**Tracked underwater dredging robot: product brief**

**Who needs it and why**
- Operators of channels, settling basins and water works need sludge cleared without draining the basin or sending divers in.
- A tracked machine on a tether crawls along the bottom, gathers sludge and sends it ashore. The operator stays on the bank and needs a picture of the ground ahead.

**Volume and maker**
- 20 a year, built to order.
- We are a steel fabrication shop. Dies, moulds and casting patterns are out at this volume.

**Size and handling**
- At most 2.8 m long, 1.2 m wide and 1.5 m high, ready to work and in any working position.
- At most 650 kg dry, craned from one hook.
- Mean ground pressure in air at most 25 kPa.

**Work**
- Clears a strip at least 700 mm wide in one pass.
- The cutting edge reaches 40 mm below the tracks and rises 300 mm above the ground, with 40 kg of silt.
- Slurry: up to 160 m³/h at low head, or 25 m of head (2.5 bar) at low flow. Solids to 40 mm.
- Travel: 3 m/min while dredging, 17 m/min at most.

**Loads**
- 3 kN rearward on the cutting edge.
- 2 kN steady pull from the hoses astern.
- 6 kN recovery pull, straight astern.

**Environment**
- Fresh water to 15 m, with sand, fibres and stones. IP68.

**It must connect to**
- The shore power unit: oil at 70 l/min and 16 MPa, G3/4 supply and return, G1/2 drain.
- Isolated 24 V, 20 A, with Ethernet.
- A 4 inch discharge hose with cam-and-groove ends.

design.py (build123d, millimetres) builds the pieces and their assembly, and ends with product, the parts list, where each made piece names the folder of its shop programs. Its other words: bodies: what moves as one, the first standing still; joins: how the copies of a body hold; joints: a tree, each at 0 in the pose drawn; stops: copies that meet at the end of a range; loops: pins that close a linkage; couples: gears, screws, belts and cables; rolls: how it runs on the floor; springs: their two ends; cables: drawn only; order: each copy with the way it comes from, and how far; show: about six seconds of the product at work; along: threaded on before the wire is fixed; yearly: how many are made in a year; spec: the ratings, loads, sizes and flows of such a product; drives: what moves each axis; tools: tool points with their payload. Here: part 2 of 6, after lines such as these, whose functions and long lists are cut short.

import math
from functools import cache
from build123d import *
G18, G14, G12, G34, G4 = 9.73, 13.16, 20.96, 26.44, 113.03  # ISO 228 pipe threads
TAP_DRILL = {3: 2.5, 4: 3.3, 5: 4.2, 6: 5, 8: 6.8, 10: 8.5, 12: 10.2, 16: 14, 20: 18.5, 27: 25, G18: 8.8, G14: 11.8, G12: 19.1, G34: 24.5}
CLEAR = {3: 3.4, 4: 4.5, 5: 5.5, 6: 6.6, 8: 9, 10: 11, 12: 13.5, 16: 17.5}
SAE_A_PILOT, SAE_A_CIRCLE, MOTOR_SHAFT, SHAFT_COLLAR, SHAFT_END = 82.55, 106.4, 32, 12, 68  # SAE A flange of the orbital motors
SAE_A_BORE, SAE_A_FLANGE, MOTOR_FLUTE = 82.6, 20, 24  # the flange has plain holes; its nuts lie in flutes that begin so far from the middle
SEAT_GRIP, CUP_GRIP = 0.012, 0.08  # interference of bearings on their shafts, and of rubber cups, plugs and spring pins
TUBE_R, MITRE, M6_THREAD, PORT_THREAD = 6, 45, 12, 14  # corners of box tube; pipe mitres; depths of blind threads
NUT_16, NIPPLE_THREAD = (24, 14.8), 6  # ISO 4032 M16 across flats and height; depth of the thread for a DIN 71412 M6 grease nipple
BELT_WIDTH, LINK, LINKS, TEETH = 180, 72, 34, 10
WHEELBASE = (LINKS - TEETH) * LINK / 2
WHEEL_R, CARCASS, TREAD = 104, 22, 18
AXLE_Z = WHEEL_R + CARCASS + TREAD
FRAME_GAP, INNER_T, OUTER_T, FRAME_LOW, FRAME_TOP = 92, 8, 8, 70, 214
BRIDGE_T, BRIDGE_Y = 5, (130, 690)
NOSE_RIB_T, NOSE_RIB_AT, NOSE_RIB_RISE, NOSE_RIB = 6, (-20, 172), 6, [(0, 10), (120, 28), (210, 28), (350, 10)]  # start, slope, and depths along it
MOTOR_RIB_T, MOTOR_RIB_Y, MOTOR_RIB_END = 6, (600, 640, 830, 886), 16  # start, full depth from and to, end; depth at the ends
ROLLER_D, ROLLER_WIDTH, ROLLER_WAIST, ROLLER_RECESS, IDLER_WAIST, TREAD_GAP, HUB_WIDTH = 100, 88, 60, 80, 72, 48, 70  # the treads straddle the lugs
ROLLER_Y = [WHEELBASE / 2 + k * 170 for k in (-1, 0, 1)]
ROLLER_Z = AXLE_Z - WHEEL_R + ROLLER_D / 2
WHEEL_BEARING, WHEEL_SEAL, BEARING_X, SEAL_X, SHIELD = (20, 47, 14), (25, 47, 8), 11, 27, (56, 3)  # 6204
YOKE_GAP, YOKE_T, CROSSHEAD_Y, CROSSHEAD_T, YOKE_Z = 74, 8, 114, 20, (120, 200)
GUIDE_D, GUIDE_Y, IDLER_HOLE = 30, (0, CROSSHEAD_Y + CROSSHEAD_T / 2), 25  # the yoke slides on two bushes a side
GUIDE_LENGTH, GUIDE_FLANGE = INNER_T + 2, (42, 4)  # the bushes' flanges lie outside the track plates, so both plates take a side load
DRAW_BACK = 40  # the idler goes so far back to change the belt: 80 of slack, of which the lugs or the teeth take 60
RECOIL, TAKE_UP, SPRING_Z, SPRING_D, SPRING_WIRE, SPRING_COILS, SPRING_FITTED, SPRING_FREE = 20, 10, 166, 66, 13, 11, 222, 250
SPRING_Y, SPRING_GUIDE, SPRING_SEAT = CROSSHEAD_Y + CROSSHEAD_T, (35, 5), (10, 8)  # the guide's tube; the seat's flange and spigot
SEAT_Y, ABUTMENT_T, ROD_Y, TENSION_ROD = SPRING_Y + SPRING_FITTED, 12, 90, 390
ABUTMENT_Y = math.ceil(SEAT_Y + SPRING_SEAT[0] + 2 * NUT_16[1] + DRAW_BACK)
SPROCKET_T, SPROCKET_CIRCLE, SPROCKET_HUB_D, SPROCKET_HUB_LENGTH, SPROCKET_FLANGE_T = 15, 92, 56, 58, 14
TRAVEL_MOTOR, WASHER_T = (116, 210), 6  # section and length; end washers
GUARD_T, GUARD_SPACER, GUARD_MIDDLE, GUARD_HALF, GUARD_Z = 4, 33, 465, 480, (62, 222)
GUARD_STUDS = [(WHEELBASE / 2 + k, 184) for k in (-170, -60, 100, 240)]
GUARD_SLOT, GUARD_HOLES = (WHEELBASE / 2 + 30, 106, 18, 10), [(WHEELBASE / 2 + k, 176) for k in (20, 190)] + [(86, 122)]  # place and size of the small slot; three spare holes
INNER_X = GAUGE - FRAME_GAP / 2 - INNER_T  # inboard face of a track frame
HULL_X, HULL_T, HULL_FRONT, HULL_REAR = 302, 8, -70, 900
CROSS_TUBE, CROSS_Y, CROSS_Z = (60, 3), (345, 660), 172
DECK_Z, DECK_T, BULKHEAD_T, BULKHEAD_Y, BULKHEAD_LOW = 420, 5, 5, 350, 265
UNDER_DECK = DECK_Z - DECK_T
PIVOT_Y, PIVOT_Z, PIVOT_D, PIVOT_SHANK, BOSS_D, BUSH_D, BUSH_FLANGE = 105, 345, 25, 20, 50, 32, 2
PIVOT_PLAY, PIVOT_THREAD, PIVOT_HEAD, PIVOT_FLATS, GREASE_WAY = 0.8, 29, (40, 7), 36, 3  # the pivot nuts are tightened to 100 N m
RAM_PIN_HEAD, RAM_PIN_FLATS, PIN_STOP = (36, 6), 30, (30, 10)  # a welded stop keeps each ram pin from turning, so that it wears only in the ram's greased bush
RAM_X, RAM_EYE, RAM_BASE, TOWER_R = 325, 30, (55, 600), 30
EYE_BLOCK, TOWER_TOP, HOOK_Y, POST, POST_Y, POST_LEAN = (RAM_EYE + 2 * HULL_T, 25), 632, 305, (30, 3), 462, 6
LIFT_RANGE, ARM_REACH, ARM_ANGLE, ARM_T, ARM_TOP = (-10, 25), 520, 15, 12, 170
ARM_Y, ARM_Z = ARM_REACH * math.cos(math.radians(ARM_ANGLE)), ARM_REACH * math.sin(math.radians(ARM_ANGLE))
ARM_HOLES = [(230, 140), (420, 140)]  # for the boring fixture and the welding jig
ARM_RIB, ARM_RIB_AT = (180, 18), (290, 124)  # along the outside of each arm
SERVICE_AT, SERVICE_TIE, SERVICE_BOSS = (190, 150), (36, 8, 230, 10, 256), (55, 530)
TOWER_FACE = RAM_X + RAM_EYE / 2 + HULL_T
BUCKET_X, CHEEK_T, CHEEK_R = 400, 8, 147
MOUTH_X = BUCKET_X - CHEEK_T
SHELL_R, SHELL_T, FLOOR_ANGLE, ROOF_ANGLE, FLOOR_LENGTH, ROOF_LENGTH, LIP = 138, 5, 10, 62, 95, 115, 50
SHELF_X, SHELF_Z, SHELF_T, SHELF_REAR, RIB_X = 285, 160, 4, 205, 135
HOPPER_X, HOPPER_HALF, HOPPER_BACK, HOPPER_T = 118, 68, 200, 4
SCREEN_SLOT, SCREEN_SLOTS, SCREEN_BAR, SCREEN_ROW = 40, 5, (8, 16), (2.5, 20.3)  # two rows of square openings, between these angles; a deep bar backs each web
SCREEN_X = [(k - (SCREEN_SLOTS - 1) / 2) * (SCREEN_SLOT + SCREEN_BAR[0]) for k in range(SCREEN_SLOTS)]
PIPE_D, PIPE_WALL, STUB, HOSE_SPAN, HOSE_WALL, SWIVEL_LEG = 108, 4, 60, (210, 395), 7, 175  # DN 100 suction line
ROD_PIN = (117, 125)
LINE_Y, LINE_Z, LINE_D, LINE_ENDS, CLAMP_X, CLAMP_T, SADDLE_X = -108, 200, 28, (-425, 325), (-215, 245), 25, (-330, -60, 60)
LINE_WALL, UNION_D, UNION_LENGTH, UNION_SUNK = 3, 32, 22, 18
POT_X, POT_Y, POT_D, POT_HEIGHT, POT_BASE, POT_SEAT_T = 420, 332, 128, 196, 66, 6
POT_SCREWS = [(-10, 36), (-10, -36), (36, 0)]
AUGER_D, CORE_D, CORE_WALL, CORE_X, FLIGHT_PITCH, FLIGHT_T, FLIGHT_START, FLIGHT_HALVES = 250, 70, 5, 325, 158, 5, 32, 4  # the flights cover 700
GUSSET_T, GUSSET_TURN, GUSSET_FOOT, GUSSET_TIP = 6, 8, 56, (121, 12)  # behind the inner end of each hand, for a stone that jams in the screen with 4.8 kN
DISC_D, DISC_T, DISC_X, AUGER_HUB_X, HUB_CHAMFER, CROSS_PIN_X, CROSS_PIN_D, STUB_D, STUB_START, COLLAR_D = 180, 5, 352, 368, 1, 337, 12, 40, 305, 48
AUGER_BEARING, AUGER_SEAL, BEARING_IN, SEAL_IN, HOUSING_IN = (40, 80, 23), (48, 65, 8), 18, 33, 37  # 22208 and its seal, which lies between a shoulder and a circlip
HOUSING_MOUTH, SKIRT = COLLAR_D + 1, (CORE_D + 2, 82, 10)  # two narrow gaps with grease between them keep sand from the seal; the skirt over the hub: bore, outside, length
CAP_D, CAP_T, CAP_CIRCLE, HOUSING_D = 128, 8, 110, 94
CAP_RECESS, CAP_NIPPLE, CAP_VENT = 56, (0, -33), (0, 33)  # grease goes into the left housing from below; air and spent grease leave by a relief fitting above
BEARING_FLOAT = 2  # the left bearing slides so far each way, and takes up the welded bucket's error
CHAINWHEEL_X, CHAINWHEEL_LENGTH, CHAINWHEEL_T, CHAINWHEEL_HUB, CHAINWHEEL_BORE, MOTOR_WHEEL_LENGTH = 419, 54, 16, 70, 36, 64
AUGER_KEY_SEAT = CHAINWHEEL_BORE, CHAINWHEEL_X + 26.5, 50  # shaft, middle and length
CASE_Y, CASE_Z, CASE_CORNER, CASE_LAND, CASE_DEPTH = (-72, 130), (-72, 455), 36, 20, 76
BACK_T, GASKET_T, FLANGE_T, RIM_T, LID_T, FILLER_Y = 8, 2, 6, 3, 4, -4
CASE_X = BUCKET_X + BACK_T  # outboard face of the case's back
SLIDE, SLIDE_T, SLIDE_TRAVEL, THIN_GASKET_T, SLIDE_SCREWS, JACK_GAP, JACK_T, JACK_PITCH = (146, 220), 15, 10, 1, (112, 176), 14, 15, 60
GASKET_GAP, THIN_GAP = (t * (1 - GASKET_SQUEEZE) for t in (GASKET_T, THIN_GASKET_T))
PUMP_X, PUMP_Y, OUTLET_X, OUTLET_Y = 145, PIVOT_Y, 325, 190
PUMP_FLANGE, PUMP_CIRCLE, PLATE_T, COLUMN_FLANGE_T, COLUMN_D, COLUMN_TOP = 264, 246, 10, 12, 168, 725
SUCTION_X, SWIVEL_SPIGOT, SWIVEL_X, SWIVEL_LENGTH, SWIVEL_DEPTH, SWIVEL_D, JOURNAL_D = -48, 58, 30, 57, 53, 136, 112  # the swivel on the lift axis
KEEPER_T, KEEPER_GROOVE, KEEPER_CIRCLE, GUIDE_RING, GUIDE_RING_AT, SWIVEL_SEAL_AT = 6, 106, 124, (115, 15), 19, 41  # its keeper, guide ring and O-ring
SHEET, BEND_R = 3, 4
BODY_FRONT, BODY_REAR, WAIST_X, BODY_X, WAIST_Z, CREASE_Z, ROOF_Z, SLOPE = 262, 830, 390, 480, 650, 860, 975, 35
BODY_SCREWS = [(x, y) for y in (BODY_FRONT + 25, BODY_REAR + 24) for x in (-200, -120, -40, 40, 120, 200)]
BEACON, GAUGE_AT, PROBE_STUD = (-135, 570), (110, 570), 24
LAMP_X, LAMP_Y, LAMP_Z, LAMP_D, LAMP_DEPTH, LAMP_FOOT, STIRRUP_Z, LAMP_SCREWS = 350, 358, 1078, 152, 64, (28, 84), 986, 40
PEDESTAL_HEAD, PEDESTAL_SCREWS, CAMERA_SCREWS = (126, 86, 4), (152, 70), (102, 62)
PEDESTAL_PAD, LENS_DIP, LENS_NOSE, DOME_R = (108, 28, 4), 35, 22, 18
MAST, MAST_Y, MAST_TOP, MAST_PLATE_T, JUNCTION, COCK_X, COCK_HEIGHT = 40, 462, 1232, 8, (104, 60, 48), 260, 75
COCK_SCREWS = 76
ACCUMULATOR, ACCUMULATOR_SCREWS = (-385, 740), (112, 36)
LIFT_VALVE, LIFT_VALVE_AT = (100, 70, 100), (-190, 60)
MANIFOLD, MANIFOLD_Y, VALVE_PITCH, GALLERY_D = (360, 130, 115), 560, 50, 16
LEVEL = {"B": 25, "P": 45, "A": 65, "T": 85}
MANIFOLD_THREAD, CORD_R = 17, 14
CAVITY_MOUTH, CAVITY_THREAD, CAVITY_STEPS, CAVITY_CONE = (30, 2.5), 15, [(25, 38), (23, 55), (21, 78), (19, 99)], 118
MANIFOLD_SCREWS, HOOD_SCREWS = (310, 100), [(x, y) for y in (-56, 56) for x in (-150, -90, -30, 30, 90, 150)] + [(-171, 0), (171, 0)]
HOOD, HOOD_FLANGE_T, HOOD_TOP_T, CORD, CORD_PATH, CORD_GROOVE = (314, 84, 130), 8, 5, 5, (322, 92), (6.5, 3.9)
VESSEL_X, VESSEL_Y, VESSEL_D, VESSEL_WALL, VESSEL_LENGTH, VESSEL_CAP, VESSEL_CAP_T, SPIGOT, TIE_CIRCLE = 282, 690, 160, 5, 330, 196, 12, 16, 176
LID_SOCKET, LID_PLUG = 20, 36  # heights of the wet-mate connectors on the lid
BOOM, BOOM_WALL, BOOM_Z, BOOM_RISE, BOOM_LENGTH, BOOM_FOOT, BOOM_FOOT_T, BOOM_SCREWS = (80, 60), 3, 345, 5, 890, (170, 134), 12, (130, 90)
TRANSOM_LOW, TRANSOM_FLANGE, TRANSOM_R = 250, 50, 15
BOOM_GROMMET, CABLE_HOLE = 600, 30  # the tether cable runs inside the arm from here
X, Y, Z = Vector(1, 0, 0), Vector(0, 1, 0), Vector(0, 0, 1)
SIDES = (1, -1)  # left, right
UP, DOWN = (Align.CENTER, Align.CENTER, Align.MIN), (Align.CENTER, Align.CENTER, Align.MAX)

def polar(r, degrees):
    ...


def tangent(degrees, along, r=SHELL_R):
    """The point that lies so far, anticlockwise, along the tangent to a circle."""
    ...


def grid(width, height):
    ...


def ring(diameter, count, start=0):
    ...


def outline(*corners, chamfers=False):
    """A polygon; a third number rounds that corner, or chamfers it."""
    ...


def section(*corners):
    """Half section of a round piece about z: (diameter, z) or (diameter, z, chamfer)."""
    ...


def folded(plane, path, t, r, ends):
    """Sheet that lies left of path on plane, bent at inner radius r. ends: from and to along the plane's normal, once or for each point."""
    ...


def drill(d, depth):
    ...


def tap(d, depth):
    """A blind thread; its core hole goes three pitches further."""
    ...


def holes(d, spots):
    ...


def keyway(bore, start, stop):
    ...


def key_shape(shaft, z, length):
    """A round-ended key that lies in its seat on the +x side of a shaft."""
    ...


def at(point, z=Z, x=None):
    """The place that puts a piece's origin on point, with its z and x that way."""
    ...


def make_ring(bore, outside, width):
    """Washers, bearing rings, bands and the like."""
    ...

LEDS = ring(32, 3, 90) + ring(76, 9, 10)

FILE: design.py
def make_lamp_optics():
    with BuildPart() as optics:
        with Locations((0, 0, LAMP_DEPTH / 2 - 18)):
            Cylinder(53, 4, align=UP)
            with Locations(*((x, y, 4) for x, y in LEDS)):
                Cone(11.5, 5, 10, align=UP)
    return optics.part


def make_lamp_mask():
    with BuildPart() as mask:
        with BuildSketch(Plane.XY.offset(LAMP_DEPTH / 2 - 14)):
            Circle(53)
            holes(24, LEDS)
        extrude(amount=4)
    return mask.part


def make_camera_base():
    with BuildPart() as base:
        with BuildSketch():
            RectangleRounded(140, 100, 8)
            holes(CLEAR[6], grid(*CAMERA_SCREWS))
        extrude(amount=14)
        with Locations((0, 0, 14)):
            Box(84, 70, 16, align=UP)
    return base.part


LENS = at((0, -40, 66), (0, *polar(-1, LENS_DIP))) * Pos(0, 0, LENS_NOSE)


DOME_FOOT = section((0, 0), (0, -4), (2 * DOME_R + 4, -4), (2 * DOME_R + 4, -2), (2 * DOME_R, -2), (2 * DOME_R, 0))  # its flange lies under the camera's bezel


def make_camera_window():
    with BuildPart() as dome:
        Sphere(DOME_R, arc_size1=0, align=UP)
        revolve(DOME_FOOT, Axis.Z)
    return dome.part


def make_camera():
    with BuildPart() as camera:
        with BuildSketch(Plane.XY.offset(30)):
            RectangleRounded(88, 92, 8)
        extrude(amount=66)
        with Locations(LENS):
            Cylinder(DOME_R + 5, 2 * LENS_NOSE, align=DOWN)
            add(Solid.revolve(DOME_FOOT, 360, Axis.Z), mode=Mode.SUBTRACT)
        with Locations((0, -6, 96)):
            Box(92, 116, 4, align=UP)
        with Locations((0, 22, 100)):
            Cylinder(9, 16, align=UP)
    return camera.part


def make_cock(lever):
    """A ball valve, or a check valve in the same body; its flange lies on the roof."""
    with BuildPart() as cock:
        with BuildSketch():
            RectangleRounded(96, 50, 8)
            holes(CLEAR[6], [(s * COCK_SCREWS / 2, 0) for s in SIDES])
        extrude(amount=6)
        with BuildSketch():
            RectangleRounded(50, 48, 6)
        extrude(amount=COCK_HEIGHT)
        Cylinder(20, 16, align=DOWN)
        if lever:
            with Locations(at((0, 24, 42), Y)):
                Cylinder(8, 16, align=UP)
            with Locations((0, 42, 30)):
                Box(18, 6, 110, align=UP)
        with Locations((0, 0, COCK_HEIGHT), at((0, 0, -16), -Z)):
            drill(G34, 16)
            drill(18, 50)
    return cock.part


def make_accumulator():
    """Upright, with the middle of its strap at the origin, against the wall at y = 50."""
    with BuildPart() as accumulator:
        revolve(Plane.XZ * outline((0, -80), (42, -80, 24), (42, 52, 20), (18, 52), (18, 72), (0, 72)), Axis.Z)
        with BuildSketch(Plane.XZ.offset(-50)):
            RectangleRounded(ACCUMULATOR_SCREWS[0] + 22, 60, 6)
            holes(CLEAR[6], grid(*ACCUMULATOR_SCREWS))
        extrude(amount=6)
        Box(40, 46, 50, align=(Align.CENTER, Align.MIN, Align.CENTER))
        with Locations((0, 0, 72)):
            drill(G12, 16)
    return accumulator.part


LIFT_PORTS = {"in A": ((25, 10, 100), Z), "in B": ((-25, 10, 100), Z), "right A": ((-50, 14, 70), -X), "right B": ((-50, -18, 40), -X), "left A": ((22, -35, 78), -Y), "left B": ((-22, -35, 44), -Y)}


def make_lift_valve():
    with BuildPart() as valve:
        with BuildSketch():
            RectangleRounded(*LIFT_VALVE[:2], 4)
        extrude(amount=LIFT_VALVE[2])
        with Locations(*(at(spot, way) for spot, way in LIFT_PORTS.values())):
            drill(G14, 14)
        with Locations(*(at((s * 35, 0, 0), -Z) for s in SIDES)):
            drill(8, 18)
    return valve.part


def cavity(play=0):
    """Half section of a valve cavity's steps, from under its thread to its tip."""
    slope, corners = math.tan(math.radians(90 - CAVITY_CONE / 2)) / 2, [(CAVITY_STEPS[0][0] - play, -CAVITY_THREAD)]
    for (d, depth), (following, _) in zip(CAVITY_STEPS, CAVITY_STEPS[1:] + [(play, 0)]):
        corners += [(d - play, 5 * play - depth), (following - play, 5 * play - depth - (d - following) * slope)]
    return corners


@cache
def make_cartridge(coils=True):
    mouth, deep = CAVITY_MOUTH
    head = [(20, 0), (20, 14), (46, 14, 2), (46, 58, 2), (40, 58), (40, 62), (46, 62, 2), (46, 106, 2), (22, 106), (22, 116), (0, 116)] if coils else [(26, 0), (26, 40, 2), (14, 40), (14, 56, 1), (0, 56)]
    with BuildPart() as valve:
        revolve(section(*reversed(cavity(0.1)), (25, 2 - CAVITY_THREAD), (27, 2 - CAVITY_THREAD), (27, 0.1 - deep), (mouth - 0.1, 0.1 - deep), (mouth - 0.1, 0), *head), Axis.Z)
        with BuildSketch():
            RegularPolygon(16, 6, major_radius=False)
        extrude(amount=13)
        for name, z in LEVEL.items():  # a waist between its seals at each port, which the galleries flow round
            width = GALLERY_D - 2 if name in "PT" else 8
            with Locations((0, 0, z - MANIFOLD[2] - width / 2)):
                add(make_ring(13, mouth, width), mode=Mode.SUBTRACT)
            with Locations(at((0, 0, z - MANIFOLD[2]), X)):
                Hole(3.5, mouth)
    return valve.part


def make_return_relief_valve():
    with BuildPart() as valve:
        revolve(section((10, -12), (G12, -12), (G12, 0), (24, 0), (24, 30, 2), (0, 30), (0, 24), (10, 24)), Axis.Z)
        with BuildSketch():
            RegularPolygon(13.5, 6, major_radius=False)
            Circle(5, mode=Mode.SUBTRACT)
        extrude(amount=12)
    return valve.part


def make_hood_cord():
    with BuildPart() as cord:
        with BuildSketch(Plane.XZ):
            with Locations((CORD_PATH[0] / 2, 0)):
                Circle(CORD / 2)
        corners = [(a * CORD_PATH[0] / 2, b * CORD_PATH[1] / 2, CORD_R) for a, b in ((1, 1), (-1, 1), (-1, -1), (1, -1))]
        sweep(path=outline(*corners).outer_wire())
    return cord.part


@cache
def make_module(width, height, depth):
    """A boxed unit that is held by two M4 screws through its ears."""
    with BuildPart() as module:
        with BuildSketch():
            RectangleRounded(width, height, 3)
        extrude(amount=depth)
        with BuildSketch():
            SlotCenterToCenter(width + 12, 12)
            holes(CLEAR[4], [(s * (width / 2 + 6), 0) for s in SIDES])
        extrude(amount=3)
    return module.part


@cache
def make_probe(d, height):
    """An upright instrument on an M16 stud."""
    with BuildPart() as probe:
        revolve(section((0, -PROBE_STUD), (16, -PROBE_STUD), (16, 0), (d, 0), (d, 14), (d - 6, 14), (d - 6, 0.6 * height), (d, 0.6 * height, 2), (d, 0.8 * height), (d - 14, 0.86 * height), (d - 14, height, 4), (0, height)), Axis.Z)
    return probe.part


@cache
def make_socket(thread, d, length):
    """The robot's half of a tether coupling or plug."""
    with BuildPart() as socket:
        revolve(section((thread / 2, -14), (thread, -14), (thread, 0), (d - 6, 0), (d - 6, 18), (d, 18, 1), (d, length, 2), (d - 10, length), (d - 10, length - 16), (thread / 2, length - 16)), Axis.Z)
        with BuildSketch():
            RegularPolygon(d / 2 - 2, 6, major_radius=False)
            Circle(thread / 4, mode=Mode.SUBTRACT)
        extrude(amount=12)
    return socket.part


def make_return_nipple():
    with BuildPart() as nipple:
        revolve(section((G34 / 2, -14), (G34, -14), (G34, 0), (36, 0), (36, 34, 2), (30, 34), (30, 46), (27, 48), (27, 52), (30, 54), (30, 66, 2), (G34 / 2, 66)), Axis.Z)
        with BuildSketch():
            RegularPolygon(19, 6, major_radius=False)
            Circle(G34 / 4, mode=Mode.SUBTRACT)
        extrude(amount=16)
    return nipple.part


def make_lid_socket():
    """Wet-mate bulkhead socket."""
    with BuildPart() as socket:
        revolve(section((0, -10), (20, -10), (20, LID_SOCKET, 1), (0, LID_SOCKET)), Axis.Z)
        with BuildSketch():
            RegularPolygon(12, 6, major_radius=False)
        extrude(amount=7)
    return socket.part


def make_lid_plug():
    """Moulded onto its cable, with a locking sleeve; z = 0 is its mating face."""
    with BuildPart() as plug:
        revolve(section((0, 0), (20, 0), (20, -10), (26, -10, 1), (26, 16, 2), (20, 16), (12, LID_PLUG), (0, LID_PLUG)), Axis.Z)
    return plug.part


# ---- Track frames and wheels ----
def track_plate_cutouts():
    with Locations(*((y + (DRAW_BACK - TAKE_UP) / 2, AXLE_Z) for y in GUIDE_Y)):
        SlotCenterToCenter(DRAW_BACK + TAKE_UP, GUIDE_D + 0.6, mode=Mode.SUBTRACT)
    holes(CLEAR[10], [(y, ROLLER_Z) for y in ROLLER_Y])


def make_inner_track_plate():
    with BuildPart() as plate:
        with BuildSketch(Plane.YZ):
            add(outline((-40, 112, 20), (70, 112, 20), (170, FRAME_LOW, 20), (WHEELBASE + 72, FRAME_LOW, 50), (WHEELBASE + 72, FRAME_TOP, 50), (110, FRAME_TOP, 20), (-40, 176, 20)))
            track_plate_cutouts()
            with Locations((WHEELBASE, AXLE_Z)):
                Circle(SAE_A_BORE / 2 + 0.15, mode=Mode.SUBTRACT)
                holes(CLEAR[12], ring(SAE_A_CIRCLE, 4, 45))
            with Locations((526, 152)):
                SlotOverall(188, 60, mode=Mode.SUBTRACT)
            with Locations((256, AXLE_Z)):
                SlotOverall(90, 44, mode=Mode.SUBTRACT)
        extrude(amount=INNER_T / 2, both=True)
    return plate.part


def make_motor_rib():
    """Two of them make a channel of the inner track plate where it carries the motor; x runs inboard from the plate."""
    deep = INNER_X - HULL_X - HULL_T
    with BuildPart() as rib:
        with BuildSketch():
            add(outline((0, MOTOR_RIB_Y[0]), *zip((MOTOR_RIB_END, deep, deep, MOTOR_RIB_END), MOTOR_RIB_Y), (0, MOTOR_RIB_Y[-1])))
        extrude(amount=MOTOR_RIB_T / 2, both=True)
    return rib.part


def make_nose_rib():
    """Stiffens a track plate sideways from the idler to well behind the front of the bridge; x runs away from the plate."""
    with BuildPart() as rib:
        with BuildSketch():
            add(outline((0, 0), *((deep, along, 4) for along, deep in NOSE_RIB), (0, NOSE_RIB[-1][0])))
        extrude(amount=NOSE_RIB_T / 2, both=True)
    return rib.part


def make_outer_track_plate():
    with BuildPart() as plate:
        with BuildSketch(Plane.YZ):
            add(outline((-40, 112, 20), (70, 112, 20), (170, FRAME_LOW, 20), (640, FRAME_LOW, 20), (710, 150, 20), (710, FRAME_TOP, 10), (110, FRAME_TOP, 20), (-40, 176, 20)))
            track_plate_cutouts()
            holes(8, GUARD_STUDS)
            front, rear = ABUTMENT_Y - 4, ABUTMENT_Y + ABUTMENT_T + 4  # a spanner reaches the adjuster nuts through these windows
            with Locations((300, 142)):
                SlotOverall(170, 44, mode=Mode.SUBTRACT)  # lets silt out of the spring
            add(outline((front - 22, 134, 6), (front, 134, 6), (front, 198, 6), (front - 22, 198, 6)), mode=Mode.SUBTRACT)
            add(outline((rear, 116, 12), (600, 116, 20), (600, 160, 20), (rear + 60, 160, 8), (rear + 60, 198, 8), (rear, 198, 8)), mode=Mode.SUBTRACT)
        extrude(amount=OUTER_T / 2, both=True)
    return plate.part


def make_track_bridge():
    with BuildPart() as bridge:
        with BuildSketch():
            Rectangle(FRAME_GAP, BRIDGE_Y[1] - BRIDGE_Y[0])
            with GridLocations(1, 170, 1, 3):
                SlotOverall(100, 40, rotation=90, mode=Mode.SUBTRACT)
        extrude(amount=-BRIDGE_T)
    return bridge.part


def make_spring_abutment():
    with BuildPart() as abutment:
        with BuildSketch(Plane.XZ):
            add(outline((-FRAME_GAP / 2, AXLE_Z), (FRAME_GAP / 2, AXLE_Z), (FRAME_GAP / 2, FRAME_TOP - BRIDGE_T), (-FRAME_GAP / 2, FRAME_TOP - BRIDGE_T)))
            holes(CLEAR[16], [(0, SPRING_Z)])
        extrude(amount=-ABUTMENT_T)
    return abutment.part


def make_yoke_leg():
    with BuildPart() as leg:
        with BuildSketch(Plane.YZ):
            add(outline((-24, YOKE_Z[0], 20), (SPRING_Y + 10, YOKE_Z[0], 6), (SPRING_Y + 10, YOKE_Z[1], 6), (80, YOKE_Z[1], 20), (-24, AXLE_Z + 24, 20)))
            holes(CLEAR[10], [(y, AXLE_Z) for y in GUIDE_Y])
        extrude(amount=YOKE_T / 2, both=True)
    return leg.part


def make_crosshead():
    with BuildPart() as head:
        with BuildSketch(Plane.XZ):
            add(outline((-YOKE_GAP / 2, YOKE_Z[0]), (YOKE_GAP / 2, YOKE_Z[0]), (YOKE_GAP / 2, YOKE_Z[1]), (-YOKE_GAP / 2, YOKE_Z[1])))
            holes(CLEAR[16] + 1, [(0, SPRING_Z)])  # the rod passes freely, and guides nothing
        extrude(amount=-CROSSHEAD_T)
        with Locations(*(at((s * YOKE_GAP / 2, CROSSHEAD_T / 2, AXLE_Z), s * X) for s in SIDES)):
            tap(10, 20)
    return head.part


def make_recoil_spring():
    return make_ring(SPRING_D - 2 * SPRING_WIRE, SPRING_D, SPRING_FITTED)


def make_spring_guide():
    across, wall = SPRING_GUIDE
    return make_ring(across - 2 * wall, across, SPRING_FITTED - RECOIL - SPRING_SEAT[1])


def make_spring_seat():
    flange, spigot = SPRING_SEAT
    with BuildPart() as seat:
        revolve(section((CLEAR[16], -spigot), (SPRING_GUIDE[0], -spigot, 1), (SPRING_GUIDE[0], 0), (SPRING_D, 0, 0.5), (SPRING_D, flange, 1), (CLEAR[16], flange)), Axis.Z)
    return seat.part


def make_guide_bush():
    flange, end = GUIDE_FLANGE[0], GUIDE_LENGTH + GUIDE_FLANGE[1]
    with BuildPart() as bush:
        revolve(section((CLEAR[10], 0), (GUIDE_D, 0, 0.5), (GUIDE_D, GUIDE_LENGTH), (flange, GUIDE_LENGTH, 0.5), (flange, end, 0.5), (CLEAR[10], end)), Axis.Z)
    return bush.part


@cache
def make_wheel(d, waist, width):
    """A roller or an idler: two treads beside the belt's lugs, and one bore for both bearings, with DIN 472 grooves. It is filled with oil through its waist."""
    bore, half, clip = WHEEL_BEARING[1] - 0.02, HUB_WIDTH / 2, BEARING_X + WHEEL_BEARING[2]
    recess = [(ROLLER_RECESS, half), (ROLLER_RECESS, width / 2, 1)] if width > HUB_WIDTH else []
    side = [(bore, clip), (49.5, clip), (49.5, clip + 1.85), (bore, clip + 1.85), (bore, half, 0.5), *recess, (d, width / 2, 1), (d, TREAD_GAP / 2, 1), (waist, TREAD_GAP / 2)]
    with BuildPart() as wheel:
        revolve(section(*side, *((c[0], -c[1], *c[2:]) for c in reversed(side))), Axis.Z)
        with Locations(at((0, waist / 2, 0), Y)):
            drill(G18, waist / 2)
        if d > 2 * ROLLER_D:
            with Locations(*ring(144, 12)):
                Hole(IDLER_HOLE / 2)
    return wheel.part


def make_roller():
    return make_wheel(ROLLER_D, ROLLER_WAIST, ROLLER_WIDTH)


def make_idler():
    return make_wheel(2 * WHEEL_R, IDLER_WAIST, HUB_WIDTH)


@cache
def make_axle(gap):
    half = gap / 2 - 0.2
    with BuildPart() as axle:
        revolve(section((0, -half), (WHEEL_BEARING[0], -half, 1), (WHEEL_BEARING[0], -BEARING_X), (25, -BEARING_X, 0.5), (25, BEARING_X, 0.5), (WHEEL_BEARING[0], BEARING_X),
                        (WHEEL_BEARING[0], half, 1), (0, half)), Axis.Z)
        with Locations(*(at((0, 0, s * half), s * Z) for s in SIDES)):
            tap(10, 20)
    return axle.part


def make_roller_axle():
    return make_axle(FRAME_GAP)


def make_idler_axle():
    return make_axle(YOKE_GAP)


@cache
def make_sleeve(bore, outside, length):
    with BuildPart() as sleeve:
        revolve(section((bore, 0, 0.3), (outside, 0, 0.5), (outside, length, 0.5), (bore, length, 0.3)), Axis.Z)
    return sleeve.part


SEAL_LAND = HUB_WIDTH / 2 + 0.5 - BEARING_X - WHEEL_BEARING[2]


@cache
def make_roller_sleeve():
    """Its flange stands 0.5 off the roller, and keeps sand from the seal."""
    land, (shield, t), length = WHEEL_SEAL[0], SHIELD, FRAME_GAP / 2 - BEARING_X - WHEEL_BEARING[2]
    with BuildPart() as sleeve:
        revolve(section((20.1, 0, 0.3), (land, 0, 0.5), (land, SEAL_LAND, 0.6), (shield, SEAL_LAND), (shield, SEAL_LAND + t, 0.5), (32, SEAL_LAND + t, 0.6), (32, length, 0.5), (20.1, length, 0.3)), Axis.Z)
    return sleeve.part


def make_idler_sleeve():
    """The yoke's leg shields this seal."""
    return make_sleeve(20.1, WHEEL_SEAL[0], YOKE_GAP / 2 - BEARING_X - WHEEL_BEARING[2])


def make_guard_spacer():
    return make_sleeve(CLEAR[10], 22, GUARD_SPACER)


def make_end_washer():
    return make_sleeve(CLEAR[10], 44, WASHER_T)


def make_track_sprocket():
    with BuildPart() as sprocket:
        with BuildSketch():
            Circle(WHEEL_R)
            with PolarLocations(0, TEETH):
                add(outline((WHEEL_R - 4, -17), (WHEEL_R + 19, -6, 5), (WHEEL_R + 19, 6, 5), (WHEEL_R - 4, 17)))
            Circle(SPROCKET_HUB_D / 2 + 0.2, mode=Mode.SUBTRACT)
            holes(CLEAR[10], ring(SPROCKET_CIRCLE, 5))
            holes(36, ring(144, 5, 36))
        extrude(amount=SPROCKET_T / 2, both=True)
    return sprocket.part


SPROCKET_SEAT = FRAME_GAP / 2 + INNER_T - SHAFT_COLLAR - SPROCKET_T / 2

def make_sprocket_hub():
    with BuildPart() as hub:
        revolve(section((MOTOR_SHAFT, 0, 0.5), (SPROCKET_HUB_D, 0, 1), (SPROCKET_HUB_D, SPROCKET_SEAT - SPROCKET_FLANGE_T), (114, SPROCKET_SEAT - SPROCKET_FLANGE_T, 1), (114, SPROCKET_SEAT, 1), (SPROCKET_HUB_D, SPROCKET_SEAT),
                        (SPROCKET_HUB_D, SPROCKET_HUB_LENGTH, 1), (MOTOR_SHAFT, SPROCKET_HUB_LENGTH, 0.5)), Axis.Z)
        keyway(MOTOR_SHAFT, 0, SPROCKET_HUB_LENGTH)
        with Locations(*ring(SPROCKET_CIRCLE, 5)):
            Hole(5)
    return hub.part


def make_track_guard():
    low, top = GUARD_Z
    ends = lambda s, reach, z, *r: (GUARD_MIDDLE + s * (GUARD_HALF - reach), z, *r)
    pitch = ROLLER_Y[1] - ROLLER_Y[0]
    notches = [p for y in [ROLLER_Y[0] - pitch / 2 + 16] + [y + pitch / 2 for y in ROLLER_Y] for p in ((y - 34, low, 30), (y - 12, low + 68, 10), (y + 12, low + 68, 10), (y + 24, low, 26))]
    with BuildPart() as guard:
        with BuildSketch(Plane.YZ):
            add(outline(ends(-1, 90, top, 40), ends(-1, -8, 140, 70), ends(-1, 14, low, 40), *notches, ends(1, 70, low, 50), ends(1, -8, 150, 70), ends(1, 30, top, 40)))
            for s in SIDES:
                for reach in (42, 124):
                    add(outline(ends(s, reach, 126, 8), ends(s, reach + 58, 190, 4), ends(s, reach + 70, 184, 4), ends(s, reach + 24, 126, 8), ends(s, reach + 52, 92, 4), ends(s, reach + 38, 82, 4)), mode=Mode.SUBTRACT)
            holes(CLEAR[8], GUARD_STUDS + GUARD_HOLES)
            with Locations(GUARD_SLOT[:2]):
                SlotOverall(*GUARD_SLOT[2:], mode=Mode.SUBTRACT)
            holes(CLEAR[10], [(y, ROLLER_Z) for y in ROLLER_Y])
        extrude(amount=GUARD_T / 2, both=True)
    return guard.part


# ---- Hull ----
@cache
def make_box_tube(width, height, wall, length):
    with BuildPart() as tube:
        with BuildSketch():
            RectangleRounded(width, height, TUBE_R)
            RectangleRounded(width - 2 * wall, height - 2 * wall, TUBE_R - wall, mode=Mode.SUBTRACT)
        extrude(amount=length)
    return tube.part


def make_cross_tube():
    return make_box_tube(CROSS_TUBE[0], CROSS_TUBE[0], CROSS_TUBE[1], 2 * INNER_X)


TOWER = [(RAM_BASE[0] + TOWER_R, UNDER_DECK), (RAM_BASE[0] + TOWER_R, TOWER_TOP), (RAM_BASE[0] - TOWER_R, TOWER_TOP, 12), (RAM_BASE[0] - TOWER_R, 490, 60)]
PIN_HOLE = PIVOT_D + 0.3


def make_hull_side():
    with BuildPart() as side:
        with BuildSketch(Plane.YZ):
            add(outline(*TOWER, (-10, DECK_Z, 10), (HULL_FRONT, DECK_Z), (HULL_FRONT, 385, 10), (60, 285, 40), (235, 120, 30), (720, 120, 30), (780, BULKHEAD_LOW, 30), (HULL_REAR, BULKHEAD_LOW), (HULL_REAR, UNDER_DECK)))
            holes(PIN_HOLE, [RAM_BASE])
            holes(BOSS_D + 0.4, [(PIVOT_Y, PIVOT_Z)])
            with Locations(*((y, CROSS_Z) for y in CROSS_Y)):
                RectangleRounded(CROSS_TUBE[0] + 0.4, CROSS_TUBE[0] + 0.4, TUBE_R, mode=Mode.SUBTRACT)
            add(outline((410, 165, 25), (590, 165, 25), (590, 240, 25), (720, 270, 25), (720, 370, 25), (410, 370, 25)), mode=Mode.SUBTRACT)
            add(outline((765, 300, 20), (860, 300, 20), (860, 375, 20), (765, 375, 20)), mode=Mode.SUBTRACT)
            add(outline((190, 250, 20), (310, 250, 20), (310, 370, 20), (190, 370, 20)), mode=Mode.SUBTRACT)
        extrude(amount=HULL_T / 2, both=True)
    return side.part


def make_tower():
    with BuildPart() as tower:
        with BuildSketch(Plane.YZ):
            add(outline(*TOWER, (10, 420, 60), (50, PIVOT_Z - 40, 25), (PIVOT_Y + 50, PIVOT_Z - 40, 25), (PIVOT_Y + 120, UNDER_DECK)))
            holes(PIN_HOLE, [RAM_BASE])
            holes(BOSS_D + 0.4, [(PIVOT_Y, PIVOT_Z)])
        extrude(amount=HULL_T / 2, both=True)
    return tower.part


BOSS_LENGTH = MOUTH_X - ARM_T - BUSH_FLANGE - PIVOT_PLAY - HULL_X + 4


def make_pivot_boss():
    return make_sleeve(PIVOT_SHANK + 0.1, BOSS_D, BOSS_LENGTH)


def make_service_boss():
    """Tapped M12; it stands out nearly as far as the lift arm's outside."""
    return make_sleeve(12, 34, MOUTH_X - 0.5 - TOWER_FACE)


def make_service_tie():
    """Its hole for the arm's screw is at the origin. The slot takes the tower's screw, and the small hole the one that stows it."""
    width, t, reach, play, stow = SERVICE_TIE
    with BuildPart() as tie:
        with BuildSketch(Plane.YZ):
            with Locations((stow / 2, 0)):
                SlotCenterToCenter(stow, width)
            holes(CLEAR[12], [(0, 0)])
            holes(CLEAR[8], [(stow, 0)])
            with Locations((reach, 0)):
                SlotCenterToCenter(play, CLEAR[12], mode=Mode.SUBTRACT)
        extrude(amount=t / 2, both=True)
    return tie.part


def make_eye_block():
    side, t = EYE_BLOCK
    with BuildPart() as block:
        with BuildSketch():
            Rectangle(side, side)
            holes(16, [(0, 0)])
        extrude(amount=-t)
    return block.part


POST_RISE = ROOF_Z - SHEET - EYE_BLOCK[1] - DECK_Z
POST_LENGTH = POST_RISE / math.cos(math.radians(POST_LEAN))
ROOF_EYES = [(s * (HULL_X + HULL_T / 2 + POST_RISE * math.tan(math.radians(POST_LEAN))), POST_Y) for s in SIDES]


def make_lifting_post():
    (across, wall), cut = POST, Plane.XY.rotated((0, -POST_LEAN, 0))
    with BuildPart() as post:
        with Locations((0, 0, -10)):
            add(make_ring(across - 2 * wall, across, POST_LENGTH + 20))
        split(bisect_by=cut)
        split(bisect_by=Plane((0, 0, POST_LENGTH), z_dir=cut.z_dir), keep=Keep.BOTTOM)
    return post.part


def make_deck():
    step = RAM_BASE[0] + TOWER_R
    notch = [(SUCTION_X - 72, HULL_FRONT, 8), (SUCTION_X - 72, 45, 20), (SUCTION_X + 72, 45, 20), (SUCTION_X + 72, HULL_FRONT, 8)]  # for the suction line
    half = [(HULL_X, HULL_FRONT), (HULL_X, step), (372, step, 8), (372, 160), (WAIST_X, 160, 4), (WAIST_X, HULL_REAR, 10)]
    with BuildPart() as deck:
        with BuildSketch():
            add(outline(*notch, *half, *((-c[0], *c[1:]) for c in reversed(half))))
            with Locations((PUMP_X, PUMP_Y)):
                Circle(PIPE_D / 2 + 0.2, mode=Mode.SUBTRACT)
                holes(CLEAR[10], ring(PUMP_CIRCLE, 4, 45))
            with Locations((0, 726)):
                RectangleRounded(330, 162, 25, mode=Mode.SUBTRACT)  # the travel hoses' way
            with Locations((0, 425)):
                RectangleRounded(500, 90, 25, mode=Mode.SUBTRACT)  # floods and drains the body
            with Locations((-238, 700)):
                RectangleRounded(76, 180, 25, mode=Mode.SUBTRACT)
            with Locations((0, MANIFOLD_Y)):
                holes(CLEAR[8], grid(*MANIFOLD_SCREWS))
            with Locations((VESSEL_X, VESSEL_Y)):
                holes(CLEAR[8], ring(TIE_CIRCLE, 4, 45))
            holes(CLEAR[8], [(LIFT_VALVE_AT[0] + s * 35, LIFT_VALVE_AT[1]) for s in SIDES])
            holes(CLEAR[6], BODY_SCREWS)
        extrude(amount=-DECK_T)
    return deck.part


def make_bulkhead():
    with BuildPart() as wall:
        with BuildSketch(Plane.XZ):
            add(outline((-HULL_X, BULKHEAD_LOW), (HULL_X, BULKHEAD_LOW), (HULL_X, UNDER_DECK), (-HULL_X, UNDER_DECK)))
            with Locations(*((x, 335) for x in (-185, 0, 185))):
                SlotOverall(140, 70, mode=Mode.SUBTRACT)
        extrude(amount=-BULKHEAD_T)
    return wall.part


def make_transom():
    with BuildPart() as wall:
        add(folded(Plane.YZ, [(-INNER_T, UNDER_DECK), (-INNER_T, TRANSOM_LOW), (TRANSOM_FLANGE, TRANSOM_LOW)], INNER_T, TRANSOM_R, (-HULL_X, HULL_X)))
        with BuildSketch(Plane.XZ):
            with Locations(*((x, BOOM_Z + z) for x, z in grid(*BOOM_SCREWS))):
                Circle(CLEAR[10] / 2)
            with Locations((0, BOOM_Z)):
                Circle(CABLE_HOLE / 2)
            with Locations(*((s * 205, BOOM_Z) for s in SIDES)):
                SlotOverall(130, 80)
        extrude(amount=INNER_T, mode=Mode.SUBTRACT)
    return wall.part


@cache
def make_pipe(length, mitre=0):
    """Suction pipe along z; a mitre passes through the origin and leaves the +x side short."""
    with BuildPart() as pipe:
        with BuildSketch(Plane.XY.offset(length)):
            Circle(PIPE_D / 2)
            Circle(PIPE_D / 2 - PIPE_WALL, mode=Mode.SUBTRACT)
        extrude(amount=-length - PIPE_D * bool(mitre))
        if mitre:
            split(bisect_by=Plane.XY.rotated((0, -mitre, 0)))
    return pipe.part


def make_inlet_riser():
    return make_pipe(DECK_Z - PIVOT_Z, MITRE)


def make_inlet_leg():
    return make_pipe(PUMP_X - SWIVEL_X - SWIVEL_LENGTH, MITRE)


def make_swivel_spigot():
    return make_pipe(SWIVEL_SPIGOT, MITRE)


def make_swivel_leg():
    return make_pipe(SWIVEL_LEG, MITRE)


def make_port_stub():
    return make_pipe(STUB)


def make_swivel_socket():
    bore, (groove, width), passage = JOURNAL_D + 1, GUIDE_RING, PIPE_D - 2 * PIPE_WALL
    seats = [(SWIVEL_SEAL_AT + 3.25, SWIVEL_SEAL_AT - 3.25, JOURNAL_D + 8), (GUIDE_RING_AT + width + 0.2, GUIDE_RING_AT, groove)]
    with BuildPart() as socket:
        revolve(section((bore, 0, 0.5), (SWIVEL_D, 0, 0.5), (SWIVEL_D, SWIVEL_LENGTH, 1), (passage, SWIVEL_LENGTH), (passage, SWIVEL_DEPTH), (bore, SWIVEL_DEPTH),
                        *(corner for far, near, d in seats for corner in ((bore, far), (d, far), (d, near), (bore, near)))), Axis.Z)
        with Locations(*(at((x, y, 0), -Z) for x, y in ring(KEEPER_CIRCLE, 4, 45))):
            tap(6, M6_THREAD)
    return socket.part


def make_swivel_journal():
    """z = 0 is the socket's mouth. A cone of 20 degrees leads it through the guide ring and the O-ring."""
    start, tip, passage = SUCTION_X + SWIVEL_SPIGOT - SWIVEL_X, SWIVEL_DEPTH - 1, PIPE_D - 2 * PIPE_WALL
    with BuildPart() as journal:
        revolve(section((passage, start), (JOURNAL_D, start, 2), (JOURNAL_D, -KEEPER_T - 0.5), (KEEPER_GROOVE, -KEEPER_T - 0.5), (KEEPER_GROOVE, 0.5), (JOURNAL_D, 0.5),
                        (JOURNAL_D, tip - 4), (JOURNAL_D - 3, tip), (passage, tip)), Axis.Z)
    return journal.part


def make_swivel_keeper():
    """Half a ring, which runs in the journal's groove and takes the thrust both ways."""
    with BuildPart() as keeper:
        with BuildSketch():
            Circle(SWIVEL_D / 2)
            holes(KEEPER_GROOVE + 1, [(0, 0)])
            with Locations(*ring(KEEPER_CIRCLE, 4, 45)):
                Circle(CLEAR[6] / 2, mode=Mode.SUBTRACT)
            split(bisect_by=Plane.YZ.offset(0.5))
        extrude(amount=-KEEPER_T)
    return keeper.part


PIVOT_JOURNAL = ARM_T + BUSH_FLANGE + 2 * PIVOT_PLAY


def make_pivot_pin():
    (head, height), d, end = PIVOT_HEAD, PIVOT_D - 0.12, BOSS_LENGTH + PIVOT_THREAD  # the bush closes by 0.06 when it is pressed in
    with BuildPart() as pin:
        revolve(section((0, -PIVOT_JOURNAL - height), (head, -PIVOT_JOURNAL - height, 1.5), (head, -PIVOT_JOURNAL), (d, -PIVOT_JOURNAL), (d, 0), (PIVOT_SHANK, 0), (PIVOT_SHANK, BOSS_LENGTH - 4),
                        (17.6, BOSS_LENGTH - 4), (17.6, BOSS_LENGTH), (PIVOT_SHANK, BOSS_LENGTH), (PIVOT_SHANK, end, 1.5), (0, end)), Axis.Z)
        with Locations(*((0, s * (PIVOT_FLATS + head) / 2, -PIVOT_JOURNAL) for s in SIDES)):  # spanner flats
            Box(head, head, height, align=DOWN, mode=Mode.SUBTRACT)
        with Locations(at((0, 0, -PIVOT_JOURNAL - height), -Z)):  # grease goes from the head to the middle of the bush
            drill(6, NIPPLE_THREAD)
            drill(TAP_DRILL[6], height + ARM_T)
        with Locations(at((0, 0, PIVOT_PLAY + ARM_T / 2 - PIVOT_JOURNAL), X)):
            Hole(GREASE_WAY / 2, d)
    return pin.part


def make_pivot_bush():
    with BuildPart() as bush:
        revolve(section((PIVOT_D, -BUSH_FLANGE, 0.5), (44, -BUSH_FLANGE), (44, 0), (BUSH_D + 0.08, 0), (BUSH_D + 0.08, ARM_T, 0.5), (PIVOT_D, ARM_T, 0.5)), Axis.Z)
    return bush.part


RAM_GRIP = RAM_EYE + 2 * HULL_T + 0.8


def make_ram_pin():
    (head, height), d = RAM_PIN_HEAD, PIVOT_D - 0.05
    with BuildPart() as pin:
        revolve(section((0, -height), (head, -height, 1), (head, 0), (d, 0), (d, RAM_GRIP), (23.9, RAM_GRIP), (23.9, RAM_GRIP + 1.3), (d, RAM_GRIP + 1.3), (d, RAM_GRIP + 5, 1), (0, RAM_GRIP + 5)), Axis.Z)  # DIN 471 groove
        with Locations(*((0, s * (RAM_PIN_FLATS + head) / 2) for s in SIDES)):
            Box(head, head, height, align=DOWN, mode=Mode.SUBTRACT)
    return pin.part


def make_pin_stop():
    with BuildPart() as stop:
        with BuildSketch():
            RectangleRounded(*PIN_STOP, 2)
        extrude(amount=-RAM_PIN_HEAD[1])
    return stop.part


# ---- Bucket ----
FLOOR, ROOF = FLOOR_ANGLE - 90, ROOF_ANGLE  # where the floor and the top leave the rolled back


def shell_shadow():
    """Takes out of a sketch all that the bucket's shell and its inside cover."""
    Circle(SHELL_R, mode=Mode.SUBTRACT)
    add(outline((0, 0), tangent(ROOF, 0), tangent(ROOF, ROOF_LENGTH), tangent(ROOF, ROOF_LENGTH, 0)), mode=Mode.SUBTRACT)


def make_cheek():
    with BuildPart() as cheek:
        with BuildSketch(Plane.YZ):
            Circle(CHEEK_R)
            add(outline(tangent(FLOOR, -FLOOR_LENGTH - LIP, SHELL_R + 2) + (3,), tangent(FLOOR, 0, CHEEK_R), (0, 0), tangent(ROOF, 0, CHEEK_R), tangent(ROOF, ROOF_LENGTH + 6, CHEEK_R - 2) + (8,), (-153, -25, 20)))
            Circle(HOUSING_D / 2 + 0.15, mode=Mode.SUBTRACT)
            holes(8, ring(CAP_CIRCLE, 4, 45))
        extrude(amount=CHEEK_T / 2, both=True)
    return cheek.part


def make_bucket_shell():
    quarter = (ROOF - FLOOR) / 2
    corner = polar(SHELL_R / math.cos(math.radians(quarter)), FLOOR + quarter)
    with BuildPart() as shell:
        add(folded(Plane.YZ, [tangent(FLOOR, -FLOOR_LENGTH), corner, tangent(ROOF, ROOF_LENGTH)], SHELL_T, SHELL_R - SHELL_T, (-MOUTH_X, MOUTH_X)))
        with BuildSketch(*(Plane.YZ.offset(x - SCREEN_SLOT / 2) for x in SCREEN_X)):  # the suction screen
            for s in SIDES:
                add(outline((0, 0), *(polar(2 * SHELL_R, ARM_ANGLE + s * turn) for turn in SCREEN_ROW)))
        extrude(amount=SCREEN_SLOT, mode=Mode.SUBTRACT)
    return shell.part


def make_screen_bar():
    """Its y runs from the auger toward the lift axis."""
    t, deep = SCREEN_BAR
    with BuildPart() as bar:
        with BuildSketch(Plane.YZ):
            Circle(SHELL_R + deep)
            Circle(SHELL_R, mode=Mode.SUBTRACT)
            Rectangle(2 * SHELL_R, 2 * (HOPPER_HALF - HOPPER_T) - 2, align=(Align.MIN, Align.CENTER), mode=Mode.INTERSECT)
        extrude(amount=t / 2, both=True)
    return bar.part


def make_floor_rib():
    """Stands on the middle of the floor, ahead of the flights."""
    with BuildPart() as rib:
        with BuildSketch(Plane.YZ):
            add(outline(*(tangent(FLOOR, -ahead, SHELL_R - SHELL_T - up) + tuple(r) for ahead, up, *r in ((56, 0), (62, 14, 4), (118, 30, 14), (130, 0)))))
        extrude(amount=SHELL_T / 2, both=True)
    return rib.part


LIP_BEVEL, LIP_LAND = 25, 1


def make_bucket_lip():
    with BuildPart() as lip:
        with BuildSketch(Plane.YZ):
            add(outline((0, 0), (LIP, 0), (LIP, SHELL_T), ((SHELL_T - LIP_LAND) / math.tan(math.radians(LIP_BEVEL)), SHELL_T), (0, LIP_LAND)))
        extrude(amount=MOUTH_X, both=True)
    return lip.part


def make_lift_arm():
    with BuildPart() as arm:
        with BuildSketch(Plane.YZ):
            add(outline((0, 0), polar(SHELL_R, 14), (205, 100, 150), (400, 112, 200), (ARM_Y + 38, ARM_Z - 42, 36), (ARM_Y + 38, ARM_TOP, 34), (10, ARM_TOP, 6), tangent(ROOF, 72)))
            shell_shadow()
            holes(BUSH_D, [(ARM_Y, ARM_Z)])
            holes(CLEAR[6], ARM_HOLES)
            holes(12, [SERVICE_AT])
            holes(8, [(SERVICE_AT[0] + SERVICE_TIE[4], SERVICE_AT[1])])
        extrude(amount=ARM_T / 2, both=True)
    return arm.part


def make_arm_rib():
    length, deep = ARM_RIB
    with BuildPart() as rib:
        with BuildSketch():
            add(outline((0, 0), (SHELL_T, 0), (deep, deep, 6), (deep, length, 6), (0, length)))
        extrude(amount=SHELL_T / 2, both=True)
    return rib.part


def make_ram_lug():
    y, z = ROD_PIN
    with BuildPart() as lug:
        with BuildSketch(Plane.YZ):
            with Locations(ROD_PIN):
                Circle(28)
            add(outline((0, 0), polar(SHELL_R, 22), (y + 27, z - 6), (y, z), (y - 8, z + 26), tangent(ROOF, 24)))
            shell_shadow()
            holes(PIN_HOLE, [ROD_PIN])
        extrude(amount=HULL_T / 2, both=True)
    return lug.part


SHELF_FRONT = (SHELL_R - (SHELF_Z - SHELF_T) * math.sin(math.radians(ROOF))) / math.cos(math.radians(ROOF))


def make_shelf():
    with BuildPart() as shelf:
        add(folded(Plane.YZ, [(SHELF_REAR, SHELF_Z - 28), (SHELF_REAR, SHELF_Z), (SHELF_FRONT, SHELF_Z)], SHELF_T, 5, (-SHELF_X, SHELF_X)))
    return shelf.part


def make_shelf_gusset():
    with BuildPart() as gusset:
        with BuildSketch(Plane.YZ):
            add(outline((0, 0), polar(SHELL_R, 15), (SHELF_REAR - 14, SHELF_Z - 30), (SHELF_REAR - 14, SHELF_Z - SHELF_T), (40, SHELF_Z - SHELF_T), tangent(ROOF, 28)))
            shell_shadow()
        extrude(amount=SHELL_T / 2, both=True)
    return gusset.part


def make_shelf_rib():
    with BuildPart() as rib:
        with BuildSketch(Plane.YZ):
            add(outline((20, SHELF_Z), (125, SHELF_Z), (175, SHELF_Z + 36, 60), (270, SHELF_Z + 40, 8), (270, SHELF_Z + 68, 8), (130, SHELF_Z + 68, 110), (20, SHELF_Z + 22, 10)))
            holes(16, [(80, SHELF_Z + 22)])
        extrude(amount=HULL_T / 2, both=True)
    return rib.part


HOPPER_ROOT = math.sqrt(SHELL_R**2 - (HOPPER_HALF - HOPPER_T) ** 2)


def make_hopper():
    """Its y runs from the auger toward the lift axis."""
    with BuildPart() as hopper:
        add(folded(Plane.YZ, [(HOPPER_ROOT, -HOPPER_HALF), (HOPPER_BACK, -HOPPER_HALF), (HOPPER_BACK, HOPPER_HALF), (HOPPER_ROOT, HOPPER_HALF)], HOPPER_T, 5, (-HOPPER_X, HOPPER_X)))
        with Locations(at((SUCTION_X, HOPPER_BACK, 0), Y)):
            drill(PIPE_D - 2 * PIPE_WALL, HOPPER_T)
    return hopper.part


def make_hopper_end():
    with BuildPart() as end:
        with BuildSketch(Plane.YZ):
            add(outline((100, -HOPPER_HALF), (HOPPER_BACK, -HOPPER_HALF, 9), (HOPPER_BACK, HOPPER_HALF, 9), (100, HOPPER_HALF)))
            Circle(SHELL_R, mode=Mode.SUBTRACT)
        extrude(amount=HOPPER_T / 2, both=True)
    return end.part


CLAMP_SCREW = 26


def make_line_clamp():
    with BuildPart() as clamp:
        with BuildSketch(Plane.YZ):
            add(outline((LINE_Y - 38, LINE_Z - 1), (LINE_Y - 38, LINE_Z - 32, 6), (LINE_Y + 30, LINE_Z - 32, 6), tangent(ROOF, ROOF_LENGTH), tangent(ROOF, 82), (-8, LINE_Z - 1, 8)))
            holes(LINE_D, [(LINE_Y, LINE_Z)])
        extrude(amount=CLAMP_T / 2, both=True)
        with Locations(*((0, LINE_Y + s * CLAMP_SCREW, LINE_Z - 1) for s in SIDES)):
            tap(8, 18)
    return clamp.part


def make_clamp_cap():
    with BuildPart() as cap:
        with BuildSketch(Plane.YZ):
            add(outline((-38, 1), (38, 1), (38, 22, 4), (-38, 22, 4)))
            Circle(LINE_D / 2, mode=Mode.SUBTRACT)
        extrude(amount=CLAMP_T / 2, both=True)
        with Locations(*((0, s * CLAMP_SCREW) for s in SIDES)):
            Hole(CLEAR[8] / 2)
    return cap.part


def make_line_saddle():
    with BuildPart() as saddle:
        with BuildSketch(Plane.YZ):
            add(outline((LINE_Y - 20, LINE_Z - 2, 2), (LINE_Y - 20, LINE_Z - 40, 10), (LINE_Y + 4, LINE_Z - 40, 8), (LINE_Y + 24, LINE_Z - 24, 8), tangent(ROOF, ROOF_LENGTH), tangent(ROOF, 88), (-24, LINE_Z - 2, 8)))
            holes(LINE_D + 0.4, [(LINE_Y, LINE_Z)])
        extrude(amount=HULL_T / 2, both=True)
    return saddle.part


def make_rigid_line():
    return make_ring(LINE_D - 2 * LINE_WALL, LINE_D, LINE_ENDS[1] - LINE_ENDS[0])


def make_union():
    with BuildPart() as union:
        revolve(section((TAP_DRILL[G12], 0), (UNION_D, 0, 1), (UNION_D, UNION_LENGTH, 1), (G12, UNION_LENGTH), (G12, UNION_LENGTH - 15), (TAP_DRILL[G12], UNION_LENGTH - 15)), Axis.Z)
    return union.part


def make_compensator_seat():
    with BuildPart() as seat:
        with BuildSketch():
            RectangleRounded(104, 110, 24)
            holes(CLEAR[8], POT_SCREWS)
        extrude(amount=POT_SEAT_T)
    return seat.part


# ---- Auger ----
def make_auger_tube():
    return make_ring(CORE_D - 2 * CORE_WALL, CORE_D, 2 * CORE_X)


def flight_thickness(r):
    """Along the axis, of a plate that is FLIGHT_T thick."""
    return FLIGHT_T * math.hypot(1, FLIGHT_PITCH / (2 * math.pi * r))


@cache
def make_flight(left_hand):
    """Half a turn about z, less the gap for its butt weld."""
    radii = [CORE_D / 2, CORE_D / 2 + 15, CORE_D / 2 + 40, AUGER_D / 2]
    with BuildPart() as flight:
        with BuildLine() as way:
            Helix(FLIGHT_PITCH, FLIGHT_PITCH * 179.5 / 360, CORE_D / 2, lefthand=left_hand)
        with BuildSketch(Plane.XZ):
            with BuildLine():
                for s in SIDES:
                    Spline(*((r, s * flight_thickness(r) / 2) for r in radii))
                for r in (radii[0], radii[-1]):
                    Line((r, -flight_thickness(r) / 2), (r, flight_thickness(r) / 2))
            make_face()
        sweep(path=way.line, is_frenet=True)
    return flight.part


def make_right_hand_flight():
    return make_flight(False)


def make_left_hand_flight():
    return make_flight(True)


def make_flight_gusset():
    """Stands on the core in a plane through the axis; z = 0 is the middle of the flight, whose back its edge follows."""
    (tip, land), root = GUSSET_TIP, CORE_D / 2
    edge = [(r, flight_thickness(r) / 2 + FLIGHT_PITCH * GUSSET_T / (4 * math.pi * r)) for r in (tip, root + 25, root)]
    with BuildPart() as gusset:
        with BuildSketch(Plane.XZ):
            add(outline(*edge, (root, GUSSET_FOOT), (root + GUSSET_T, GUSSET_FOOT, 4), (tip, land, 4)))
        extrude(amount=GUSSET_T / 2, both=True)
    return gusset.part


def make_auger_disc():
    return make_ring(CORE_D + 0.4, DISC_D, DISC_T)


def make_auger_hub():
    plug = CORE_D - 2 * CORE_WALL - 0.4
    with BuildPart() as hub:
        revolve(section((STUB_D, STUB_START), (plug, STUB_START, 1), (plug, CORE_X), (CORE_D, CORE_X, 1), (CORE_D, AUGER_HUB_X, 1), (STUB_D, AUGER_HUB_X, HUB_CHAMFER)), Axis.Z)
        with Locations(at((0, 0, CROSS_PIN_X), Y)):
            Hole(CROSS_PIN_D / 2, CORE_D)
    return hub.part


DRIVE_SHOULDER, IDLE_SHOULDER = CASE_X + THIN_GAP - BEARING_IN, CASE_X + BEARING_FLOAT - BEARING_IN


@cache
def make_stub_shaft(driven):
    """z is the distance from the middle of the bucket. The seal runs on the collar, which is hardened; collar and seats are then ground."""
    seat = DRIVE_SHOULDER if driven else IDLE_SHOULDER
    clip = seat + AUGER_BEARING[2]
    tip, journal = CHAINWHEEL_X + CHAINWHEEL_LENGTH - 0.5, STUB_D + SEAT_GRIP
    end = [(journal, CHAINWHEEL_X, 0.5), (CHAINWHEEL_BORE - 0.02, CHAINWHEEL_X), (CHAINWHEEL_BORE - 0.02, tip, 1), (0, tip)] if driven else [(journal, clip + 5, 0.5), (0, clip + 5)]
    with BuildPart() as shaft:
        revolve(section((0, STUB_START), (STUB_D - 0.04, STUB_START, 1), (STUB_D - 0.04, AUGER_HUB_X), (COLLAR_D, AUGER_HUB_X, 1), (COLLAR_D, seat, 0.5), (journal, seat), (journal, clip),
                        (37.5, clip), (37.5, clip + 1.85), (journal, clip + 1.85), *end), Axis.Z)  # DIN 471 groove
        with Locations(at((0, 0, CROSS_PIN_X), Y)):
            Hole(CROSS_PIN_D / 2, STUB_D)
        if driven:
            add(key_shape(*AUGER_KEY_SEAT), mode=Mode.SUBTRACT)
            with Locations((0, 0, tip)):
                tap(10, 22)
    return shaft.part


def make_drive_stub_shaft():
    return make_stub_shaft(True)


def make_idle_stub_shaft():
    return make_stub_shaft(False)


def make_bearing_housing():
    seal, clip, (bore, outside, length) = AUGER_SEAL[1], AUGER_SEAL[2] - SEAL_IN, SKIRT
    skirt = [(HOUSING_MOUTH, -HOUSING_IN), (bore, -HOUSING_IN), (bore, -HOUSING_IN - length, 0.5), (outside, -HOUSING_IN - length, 1), (outside, -HOUSING_IN)]
    with BuildPart() as housing:
        revolve(section(*skirt, (HOUSING_D, -HOUSING_IN, 1), (HOUSING_D, 0), (CAP_D, 0, 0.5), (CAP_D, CAP_T, 0.5), (AUGER_BEARING[1], CAP_T, 1), (AUGER_BEARING[1], -BEARING_IN),
                        (seal, -BEARING_IN, 1), (seal, clip + 2.65), (68, clip + 2.65), (68, clip), (seal, clip), (seal, -SEAL_IN), (58, -SEAL_IN), (58, -SEAL_IN - 1), (HOUSING_MOUTH, -SEAL_IN - 1)), Axis.Z)  # DIN 472 groove
        with Locations(*ring(CAP_CIRCLE, 4, 45)):
            Hole(CLEAR[8] / 2)
    return housing.part


@cache
def make_cap(closed):
    """The closed cap leaves its bearing free to float; the open one clamps its bearing, and passes the sprocket's hub."""
    spigot, bore = AUGER_BEARING[2] - BEARING_IN - CAP_T, CHAINWHEEL_HUB + 2
    middle = [(0, CAP_T), (0, 5), (CAP_RECESS, 5), (CAP_RECESS, 0, 0.5)] if closed else [(bore, CAP_T, 0.5), (bore, spigot), (AUGER_BEARING[1] - 0.1, spigot, 0.5), (AUGER_BEARING[1] - 0.1, 0)]
    with BuildPart() as cap:
        revolve(section((CAP_D, 0, 0.5), (CAP_D, CAP_T, 1.5), *middle), Axis.Z)
        with Locations(*ring(CAP_CIRCLE, 4, 45)):
            Hole(CLEAR[8] / 2)
        if closed:
            with Locations(CAP_NIPPLE, CAP_VENT):
                Hole(3)
    return cap.part


def make_bearing_cap():
    return make_cap(True)


def make_bearing_retainer():
    return make_cap(False)


def make_housing_gasket():
    with BuildPart() as gasket:
        with BuildSketch():
            Circle(CAP_D / 2)
            holes(HOUSING_D, [(0, 0)])
            holes(CLEAR[8], ring(CAP_CIRCLE, 4, 45))
        extrude(amount=THIN_GASKET_T / 2, both=True)
    return gasket.part


def make_bearing_pad():
    """Sets the left housing as far out as the case's back sets the right one, so that its skirt clears the auger's disc."""
    with BuildPart() as pad:
        with BuildSketch(Plane.YZ):
            Circle(CAP_D / 2)
            holes(HOUSING_D + 0.3, [(0, 0)])
            holes(8, ring(CAP_CIRCLE, 4, 45))  # tapped in line with the cheek
        extrude(amount=BACK_T)
    return pad.part


def make_motor_gasket():
    with BuildPart() as gasket:
        with BuildSketch():
            RectangleRounded(112, 112, 18)
            holes(SAE_A_BORE, [(0, 0)])
            holes(CLEAR[12], ring(SAE_A_CIRCLE, 4, 45))
        extrude(amount=THIN_GASKET_T / 2, both=True)
    return gasket.part


# ---- Chain case ----
def case_outline(out):
    """The case's outside, grown by out."""
    (y0, y1), (z0, z1), cut = (CASE_Y[0] - out, CASE_Y[1] + out), (CASE_Z[0] - out, CASE_Z[1] + out), CASE_CORNER + out * (2 - math.sqrt(2))
    return outline(*((y, z, max(BEND_R + RIM_T + out, 2)) for y, z in ((y0 + cut, z0), (y1 - cut, z0), (y1, z0 + cut), (y1, z1 - cut), (y1 - cut, z1), (y0 + cut, z1), (y0, z1 - cut), (y0, z0 + cut))))


CASE_PORT = (-48, 385)
CASE_BLEED = (-22, CASE_Z[1] - RIM_T - 5)  # right under the case's ceiling
